**Vacuum pick-up nozzle, 1.3 mm tip, for the Fuji CP6 chip shooter**

**Who and why**
- Board assembly shops wear out nozzles and want to swap them without resetting the machine.
- We are a specialist maker and sell through dealers, in pairs: one to work, one as a spare.
- 2,500 pairs a year, so 5,000 nozzles.

**What it does**
- Holds a chip by vacuum, 60 kPa below atmosphere, while a camera sees its outline against a bright ground lit by ultraviolet lamps.
- Usual chip: 2.0 × 1.25 mm.
- Heaviest chip: 50 mg at full speed (9 times gravity sideways); 0.4 g at 30 % speed (0.8 times gravity).

**What the machine fixes** (heights from the free end of the shank)
- Holder bore 5.0 mm, in which the shank slides and must seal by its fit alone.
- Cushion spring, 3.1 mm across, 0.3 mm wire: seats inside the shank at 3.0 mm.
- Slot on one side of the holder: takes a round follower 1.5 mm across, centred at 4.8 mm and ending 4.5 mm from the axis.
- Bright ground, 12 mm across, at 11.5 mm.
- Tip face at 17.8 mm, 1.3 mm outside diameter.

**Targets**
- Tip face to follower: 13.0 mm within 0.1 mm.
- Tip within 0.05 mm of the shank's axis.
- Landing force 2.5 N, for 5 million landings.
- Turning torque up to 0.01 N m through the follower.
- Mass at most 1.0 g a nozzle, since it lands with the chip.
- Static charge drains from tip to holder.

**Service**
- Users clear a blocked tip at the bench.
- Users renew the bright ground when it dims.

**Cost**
- Works cost at most €12 a nozzle, packed.

The designer's answer:

**What the chip asks of the tip**

Two cases count: 50 mg at full speed and 0.4 g at 30 % speed. Sideways they pull with 4.4 mN (0.05 g × 9 × 9.81) and 3.1 mN (0.4 g × 0.8 × 9.81). Only friction under the vacuum resists this, and I assume a low coefficient of 0.15.

A 0.9 mm bore has 0.636 mm². At 60 kPa it holds 38 mN. Less the chip's own weight, friction gives 0.15 × 37.7 = 5.7 mN for the light chip and 0.15 × 34.2 = 5.1 mN for the heavy one. Both hold.

A 0.7 mm bore pulls only 23 mN, so friction gives 3.4 mN and the light chip slides at full speed. A 1.1 mm bore pulls harder, but a chip 1.25 mm wide would overlap it by only 0.075 mm a side, so a small pick-up error opens a leak. At 0.9 mm the overlap is 0.175 mm. The tip is therefore 1.3 mm outside and 0.9 mm inside, with a 0.2 mm wall.

**One piece or a separate tip**

Turning the whole nozzle from one bar saves a joint. In steel it fails on mass: the body alone has about 250 mm³, which is 2.0 g in steel against a limit of 1.0 g. In aluminium it is light enough, but a soft 0.2 mm wall would then take 5 million landings.

So I split it. The body, shank and flange in one, is aluminium 6061-T6 at about 0.67 g. The tip is a length of hard-drawn stainless steel 304 capillary, 1.3 × 0.2 mm, which is stock and needs only cutting, tumbling, end grinding and passivating.

**Holding the tube without crushing its seat**

A press fit of 0.01 mm would need an estimated 400 N or more, all pushed through the finished tip. The tube's end has 0.69 mm², so an aluminium shoulder yielding at 275 MPa gives way at about 190 N. The drawn tube and a reamed hole also vary by more than that 0.01 mm.

The tube therefore slips into a 1.32 mm H7 seat, 3.5 mm deep, with 0.015 to 0.035 mm of play for a capillary within 0.005 mm. Retaining compound holds and seals it. The shoulder, not the bond, takes the landing: 2.5 N / 0.69 mm² = 3.6 MPa. The throat behind it is 0.9 mm, as wide as the tube's bore, so almost the whole end of the tube bears.

The play has a price. A tube leaning corner to corner in its seat would put the tip about 0.09 mm off the axis. It must cure in a bush that centres the tip on the shank within 0.01 mm.

**A shank that is bearing and seal at once**

The holder has a 5.0 mm bore, in which the fit alone must seal. The shank is held to 4.970 to 4.978 mm after anodising, at Ra 0.8, which leaves 0.022 to 0.030 mm of play. Anodising gives the aluminium a hard sliding face.

**The follower crosses the air**

The follower carries the turning torque and keeps the spring from pushing the nozzle out. A pin in one wall would leave the air passage clear, but it would have about 1 mm of grip, less than its own diameter. A slotted spring pin would leak along its slot. I use a solid pin through both walls.

A stainless needle roller, DIN 5402-3, 1.5 × 6.8 mm, is a stock item and cheaper than a pin made for us. Its outer end lies 4.5 mm from the axis. Its far end lies 0.2 mm under the sliding face at the middle and 0.14 mm at its rounded edge, so it cannot score the holder.

With both loads at its outer end, the torque gives 10 N mm / 4.5 mm = 2.2 N and the spring 2.5 N, together 3.3 N. Over 2.24 mm to the bottom of the countersink that is 7.5 N mm, or 23 MPa in a 1.5 mm pin.

The hole is reamed 1.48 mm H7 and the pin is sorted to 1.498 to 1.500 mm, so the fit is always 0.008 to 0.020 mm tight. I estimate 250 N of hold at the least, still to be tested. A 1.9 mm countersink leads the pin in.

Air flows round the pin. In a 2.6 mm passage 1.64 mm² stays open beside it, more than 2.5 times the tip's bore, so the pin does not throttle the flow.

**A floor for the spring**

If the passage were 3.3 mm all the way, the spring would rest on the pin. A pocket 3.3 mm wide and 3.0 mm deep gives the 3.1 mm spring its own flat ring, about 1 mm short of the pin. It also keeps 1.2 mm of wall where the pin is pressed in, instead of 0.8 mm.

**A bright ground that can be renewed**

Fluorescent paint is cheap, but a user cannot renew it cleanly. I use a die-cut disc of yellow self-adhesive PET film, 0.1 mm thick with its adhesive, on a 0.9 mm flange. It peels off, and a new one passes over the tip. Its 1.5 mm hole centres on the tube within 0.1 mm.

**Making 5,000 a year**

The body is turned from 13 mm bar in two holdings. Most of the bar becomes chips, but the blank is only about 4 g of aluminium (133 mm² × 11.4 mm). A flange fitted to a thinner shank would save less than its joint costs. A die casting would need a tool, and its shank would still have to be turned.

The cross hole is drilled and reamed in a jig. The body is tumbled and anodised with the tube's seat and the cross hole masked, so the tube meets bare metal at the shoulder and the pin meets bare metal in its hole. That is the path for static charge into the holder.

The tip's height over the pin rests on three limits: shoulder ±0.02, tube length ±0.01 and pin hole ±0.02 mm. They add up to ±0.05 mm. At the pin's outer end a slanting hole can make that ±0.08 mm, so only 0.02 mm of the allowed 0.1 mm is sure to be left for wear of the tip.

**Assembly and service**

1. Wash and dry the body, tube and pin.
2. Lay the shank in a half-round nest and press the pin in from the countersunk side, against a stop.
3. Wet the tube's buried outside with compound and activator, keep its end face clean, slip it to the shoulder and let it cure in the bush.
4. Gauge shank, height and run-out; test for leaks and flow.
5. Stick the disc on last, so washing cannot spoil it.

The nozzle has no cable or hose; vacuum comes through the holder. A blocked tip is cleared with a fine drill bit from the front and blown through. The bit can go about 12 mm deep before it meets the pin.

**Check against the brief**

- Chip loads: to be tested. The calculation gives 5.7 mN against 4.4 and 5.1 against 3.1, but it rests on the assumed friction and on full vacuum at the tip.
- Machine interfaces: met. Spring seat 3.0, follower 4.8, bright ground 11.5 and tip 17.8 mm; ground 12 mm and tip 1.3 mm across.
- Sliding and sealing: to be tested. The pressed pin swells the shank locally by an estimated 0.011 mm at most, which leaves 0.011 mm of play there. Every shank is gauged across the pin.
- Height over the follower: met when new, ±0.08 mm at worst against ±0.1 mm. It is ±0.05 mm at the axis; the worst case is at the pin's outer end, if the two ends of its hole err in opposite directions.
- Tip centring: to be tested after curing; the bush sets 0.01 mm.
- Landing force: met, 3.6 MPa on the shoulder against a fatigue strength of about 97 MPa for 6061-T6. Wear over 5 million landings: to be tested against the 0.02 mm left for it. If the tip wears more, the limits on the pin's hole must be tightened.
- Turning torque: met, 23 MPa in the pin, whose 420 steel yields at about 345 MPa even when soft. The nearer wall takes 3.3 N × 6.3 / 3.6 = 5.8 N, about 4 MPa on 1.5 × 1.0 mm, where the aluminium has the same 97 MPa.
- Mass: met, about 0.8 g against 1.0 g (body 0.67, tube 0.05, pin 0.09, disc 0.02).
- Static path: to be tested.
- Clearing a blockage: met, since the narrow bore ends 10.8 mm deep, within the bit's reach, but the pin stops a rod from passing right through. That is the price of gripping both walls.
- Renewing the bright ground: to be tested. A new disc passes over the tip, but clean peeling and the life of the glow are unproven.
- Volume: 5,000 a year suits bar turning, stock tube and die-cut film.
- Works cost of €12: not costed. Parts, assembly, gauging and packing must be priced before release. The stock pin, the cut capillary, the one-piece body and the film serve it.

One weak spot comes with the 1.3 mm tip: it is 0.05 mm wider than the usual chip, so a sliver of tube can show at the middle of the chip's long sides. This stays open, because the camera has to see the chip's own outline. The buyer must say whether the camera can ignore the sliver or whether the tip may be made narrower than 1.3 mm at its face; there is no answer yet.

design.py (build123d, millimetres) builds the pieces and their assembly, and ends with product, the parts list, where each made piece names the folder of its shop programs. Its other words: bodies: what moves as one, the first standing still; joins: how the copies of a body hold; joints: a tree, each at 0 in the pose drawn; loose: taken away before the rest moves; order: each copy with the way it comes from, and how far; show: about six seconds of the product at work; part_of: the larger machine; yearly: how many are made in a year; spec: the ratings, loads, sizes and flows of such a product; turn: leaves its place by turning; tools: tool points with their payload; tolerances: datums, sizes and fits that matter, by piece.

FILE: design.py

import math

from build123d import *


# Body; heights count from the free end of the shank
HOLDER_BORE = 5.0  # of the Fuji CP6 nozzle holder, which the shank slides and seals in
SHANK_PLAY = 0.03  # at the most; the band and the swell round the pressed pin each take some of it
SHANK_D = HOLDER_BORE - SHANK_PLAY
SHANK_BAND = 0.008  # over that size, gauged after anodising
SHANK_L = 10.5
SHANK_LEAD = 0.15
ROOT_R = 0.3  # under the flange
FLANGE_D = 12.0
FLANGE_T = 0.9
FLANGE_EDGE = 0.1
BODY_L = SHANK_L + FLANGE_T
DRILL_POINT = 118

# Pocket for the holder's cushion spring (3.1 across, 0.3 wire), which sits on its flat floor, 1 mm short of the pin
POCKET_D = 3.3
POCKET_DEPTH = 3.0
POCKET_LEAD = 0.3

# Air passage from the pocket to the throat
BORE_D = 2.6  # 1.6 mm2 stay open beside the pin, 2.5 times the tip's bore
BORE_DEPTH = 6.5  # at full diameter

# Tip tube: a plain length of hard-drawn capillary 1.3 x 0.2, ground at the ends only; at 60 kPa of vacuum its bore holds 38 mN
TUBE_D = 1.3
TUBE_BORE = 0.9
TIP_REACH = 6.3  # beyond the yellow face

# The tube slips into its reamed seat without force, and retaining compound holds and seals it there.
# The shoulder sets the tip's height, takes the landing force and leads static charge away.
BOND_PLAY = 0.02  # in the seat, since the capillary keeps its drawn size
SEAT_D = TUBE_D + BOND_PLAY  # stock reamer 1.32 H7
SEAT_DEPTH = 3.5
SEAT_LEAD = 0.3  # under the disc
SEAT_Z = BODY_L - SEAT_DEPTH

# Cross pin: needle roller DIN 5402-3 through both walls; in the holder's slot it turns the nozzle and keeps it in
PIN_D = 1.5  # sorted 0 to -0.002
PIN_L = 6.8  # it stands out 2 on one side
PIN_EDGE_R = 0.25
PIN_Z = 4.8
PIN_SUNK = 0.2  # pressed against a stop, so that its far end stays under the sliding face
PIN_FAR = SHANK_D / 2 - PIN_SUNK
PIN_PRESS = 0.02  # 0.008 at the least in a hole reamed H7, which still holds some 250 N
PIN_HOLE_D = PIN_D - PIN_PRESS
PIN_MOUTH_D = 1.9

# Fluorescent disc: self-adhesive film, the bright ground against which the camera sees the chip
DISC_T = 0.1  # with its adhesive
DISC_HOLE_D = 1.5  # the tube centres the disc within 0.1

NOZZLE_L = BODY_L + DISC_T + TIP_REACH
TUBE_L = NOZZLE_L - SEAT_Z

# Limits, each way, on the sizes that set the tip's height over the shank end and over the pin
SEAT_Z_TOL = 0.02
PIN_Z_TOL = 0.02
TUBE_L_TOL = 0.01

# What the placing head does with the nozzle; it moves holder and nozzle as one
STROKE = 10.0
HEAD_TURN = 180  # each way
LANDING_N = 2.5
VACUUM_BAR = 0.6
PAYLOAD_KG = 0.0004  # with the turret slowed to 30 %; at its full 11 steps a second, chips up to 50 mg

PIN_BEARING = -3
SPARE_AT = (26.2, 7.3)
SPARE_YAW = -27
SPARE_ROLL = -36
SPARE_TILT = math.degrees(math.atan2((FLANGE_D - SHANK_D) / 2, SHANK_L + FLANGE_EDGE - SHANK_LEAD))
SPARE_Z = SHANK_D / 2 * math.cos(math.radians(SPARE_TILT)) - SHANK_LEAD * math.sin(math.radians(SPARE_TILT))


def point_length(d):
    """Length of a twist drill's point."""
    return d / 2 / math.tan(math.radians(DRILL_POINT / 2))


def rim(part, d, z):
    """The round edge of that diameter at that height."""
    circles = part.edges().filter_by(GeomType.CIRCLE)
    return circles.filter_by(lambda e: math.isclose(e.radius, d / 2) and math.isclose(e.arc_center.Z, z, abs_tol=1e-6))


def make_body():
    with BuildPart() as body:
        # Shank and flange
        with BuildSketch(Plane.XZ):
            Rectangle(SHANK_D / 2, SHANK_L, align=Align.MIN)
            with Locations((0, SHANK_L)):
                Rectangle(FLANGE_D / 2, FLANGE_T, align=Align.MIN)
        revolve(axis=Axis.Z)
        fillet(rim(body, SHANK_D, SHANK_L), ROOT_R)
        chamfer(rim(body, SHANK_D, 0), SHANK_LEAD)
        chamfer(rim(body, FLANGE_D, SHANK_L) + rim(body, FLANGE_D, BODY_L), FLANGE_EDGE)
        # Air passage, ending in the drill's point
        with BuildSketch(Plane.XZ):
            Polygon((0, 0), (BORE_D / 2, 0), (BORE_D / 2, BORE_DEPTH), (0, BORE_DEPTH + point_length(BORE_D)), align=None)
        revolve(axis=Axis.Z, mode=Mode.SUBTRACT)
        # Spring pocket
        with BuildSketch():
            Circle(POCKET_D / 2)
        extrude(amount=POCKET_DEPTH, mode=Mode.SUBTRACT)
        chamfer(rim(body, POCKET_D, 0), POCKET_LEAD)
        # Tube seat, and a throat as wide as the tube's bore
        with Locations((0, 0, BODY_L)):
            CounterBoreHole(TUBE_BORE / 2, SEAT_D / 2, SEAT_DEPTH, depth=BODY_L - BORE_DEPTH)
        chamfer(rim(body, SEAT_D, BODY_L), SEAT_LEAD)
        # Cross hole, countersunk on the side that the pin goes in from
        with Locations(Plane.XZ.offset(SHANK_D / 2) * Pos(0, PIN_Z)):
            CounterSinkHole(PIN_HOLE_D / 2, PIN_MOUTH_D / 2, depth=SHANK_D, counter_sink_angle=90)
    return body.part


def make_tip_tube():
    with BuildPart() as tube:
        with BuildSketch():
            Circle(TUBE_D / 2)
            Circle(TUBE_BORE / 2, mode=Mode.SUBTRACT)
        extrude(amount=TUBE_L)
    return tube.part


def make_cross_pin():
    with BuildPart() as pin:
        with BuildSketch():
            Circle(PIN_D / 2)
        extrude(amount=PIN_L)
        fillet(pin.edges().filter_by(GeomType.CIRCLE), PIN_EDGE_R)
    return pin.part


def make_fluorescent_disc():
    with BuildPart() as disc:
        with BuildSketch():
            Circle(FLANGE_D / 2)
            Circle(DISC_HOLE_D / 2, mode=Mode.SUBTRACT)
        extrude(amount=DISC_T)
    return disc.part


STANDING = Rot(0, 0, PIN_BEARING)
LYING = Pos(*SPARE_AT, SPARE_Z) * Rot(0, 0, SPARE_YAW) * Rot(90 - SPARE_TILT, 0, 0) * Rot(0, 0, SPARE_ROLL)
TUBE_PLACE = Pos(0, 0, SEAT_Z)
PIN_PLACE = Pos(0, PIN_FAR, PIN_Z) * Rot(90, 0, 0)
DISC_PLACE = Pos(0, 0, BODY_L)

if __name__ == "__main__":
    body, tip_tube, cross_pin, disc = make_body(), make_tip_tube(), make_cross_pin(), make_fluorescent_disc()
    assembly = Compound(children=[
        STANDING * body,  # Body-1
        STANDING * TUBE_PLACE * tip_tube,  # Tip tube-1
        STANDING * PIN_PLACE * cross_pin,  # Cross pin-1
        STANDING * DISC_PLACE * disc,  # Fluorescent disc-1
        LYING * body,  # Body-2
        LYING * TUBE_PLACE * tip_tube,  # Tip tube-2
        LYING * PIN_PLACE * cross_pin,  # Cross pin-2
        LYING * DISC_PLACE * disc,  # Fluorescent disc-2
    ])


def copies(n):
    """The four pieces of nozzle n."""
    return [f"{piece}-{n}" for piece in ("Body", "Tip tube", "Cross pin", "Fluorescent disc")]


def joins(n):
    """The tube is bonded with anaerobic retaining compound and its activator; the disc holds by its own adhesive."""
    body, tube, pin, disc = copies(n)
    return [[tube, body, "glue"], [pin, body, "press"], [disc, body, "glue"]]


def steps(n, place):
    """Built in a fixture, then set down. The pin is pressed in with the shank in a half-round nest. The tube cures on its
    shoulder, in a bush that centres the tip on the shank within 0.01. The disc goes on last, after washing."""
    body, tube, pin, disc = copies(n)
    along, across = list(Plane(place).z_dir), list(-Plane(place).y_dir)
    in_fixture = [
        {"put": [body]},
        {"put": [pin], "from": across, "travel": PIN_L},
        {"put": [tube], "from": along, "travel": 2 * SEAT_DEPTH},
        {"put": [disc], "from": along, "travel": TUBE_L},
    ]
    return [{"group": f"nozzle {n}", "steps": in_fixture}, {"put": [f"@nozzle {n}"], "from": [0, 0, 1], "travel": NOZZLE_L}]


# Points on the faces that are gauged
ON_SHANK = [SHANK_D / 2, 0, SHANK_L / 2]
ON_SHANK_END = [(SHANK_D + POCKET_D) / 4, 0, 0]
TUBE_WALL_R = (TUBE_D + TUBE_BORE) / 4

OUT_AND_BACK = [{"move": {"lift.slide": STROKE}, "seconds": 0.9}, {"move": {"lift.slide": 0}, "seconds": 0.9}]

product = {
    "name": "CP6 vacuum pick-up nozzle, 1.3 mm tip",
    "yearly": 2500,  # an estimated 5,000 single nozzles, counted here in pairs
    "part_of": "placing head of a Fuji CP6 chip shooter",
    "pieces": {
        "Body": {"folder": "body", "material": "aluminium 6061-T6", "finish": "anodised aluminium"},
        "Tip tube": {"folder": "tip_tube", "material": "stainless steel 304", "finish": "stainless steel"},  # full-hard temper
        "Cross pin": {"bought": "stainless needle roller DIN 5402-3 1.5 x 6.8 G2, sorted 0/-0.002", "material": "stainless steel 420", "finish": "stainless steel", "grams": 0.09},
        "Fluorescent disc": {"folder": "fluorescent_disc", "material": "PET", "finish": "#f0fa28 plastic"},  # with fluorescent dye and acrylic adhesive
    },
    "bodies": {"table": copies(2), "nozzle": copies(1)},
    "joins": joins(1) + joins(2),
    "joints": [{"name": "lift", "type": "turn-slide", "on": "table", "moves": "nozzle", "at": [0, 0, 0], "axis": [0, 0, 1],
                "range": {"slide": [0, STROKE], "turn": [-HEAD_TURN, HEAD_TURN]}, "loose": True}],
    "tools": [{"on": "Tip tube-1", "at": [0, 0, NOZZLE_L], "payload_kg": PAYLOAD_KG}],
    # The shank slides and seals in the holder, and nozzles are changed without setting the height anew
    "tolerances": {
        "Body": {"general": "ISO 2768-mK", "datums": [ON_SHANK_END, ON_SHANK], "features": [
            {"at": ON_SHANK, "size": [0, SHANK_BAND], "ra": 0.8},
            {"at": [TUBE_WALL_R, 0, SEAT_Z], "place": SEAT_Z_TOL},
            *[{"at": [0, side * (SHANK_D + BORE_D) / 4, PIN_Z], "d": PIN_HOLE_D, "size": "H7", "position": 2 * PIN_Z_TOL} for side in (-1, 1)],
        ]},
        "Tip tube": {"general": "ISO 2768-mK", "datums": [[TUBE_WALL_R, 0, 0]], "features": [
            {"at": [TUBE_WALL_R, 0, TUBE_L], "place": TUBE_L_TOL, "ra": 0.8},
        ]},
    },
    "order": steps(1, STANDING) + steps(2, LYING),
    "show": [
        *OUT_AND_BACK,
        {"move": {"lift.turn": HEAD_TURN}, "seconds": 1.2},
        *OUT_AND_BACK,
        {"move": {"lift.turn": 0}, "seconds": 1.2},
    ],
    "spec": {
        "grams": 1.6,  # two nozzles, estimated at 0.8 each
        "size": [None, None, NOZZLE_L],
        "loads": [
            {"on": "Tip tube-1", "newtons": LANDING_N, "way": [0, 0, -1], "at": [0, 0, NOZZLE_L]},
            {"on": "Cross pin-1", "newtons": LANDING_N, "way": [0, 0, -1]},
        ],
        # The pressure is below the atmosphere, and the valve is in the head
        "flows": [{"of": "air", "bar": VACUUM_BAR, "in": [0, 0, NOZZLE_L - TUBE_BORE], "out": [0, 0, TUBE_BORE], "bore": 0.85}],
    },
}
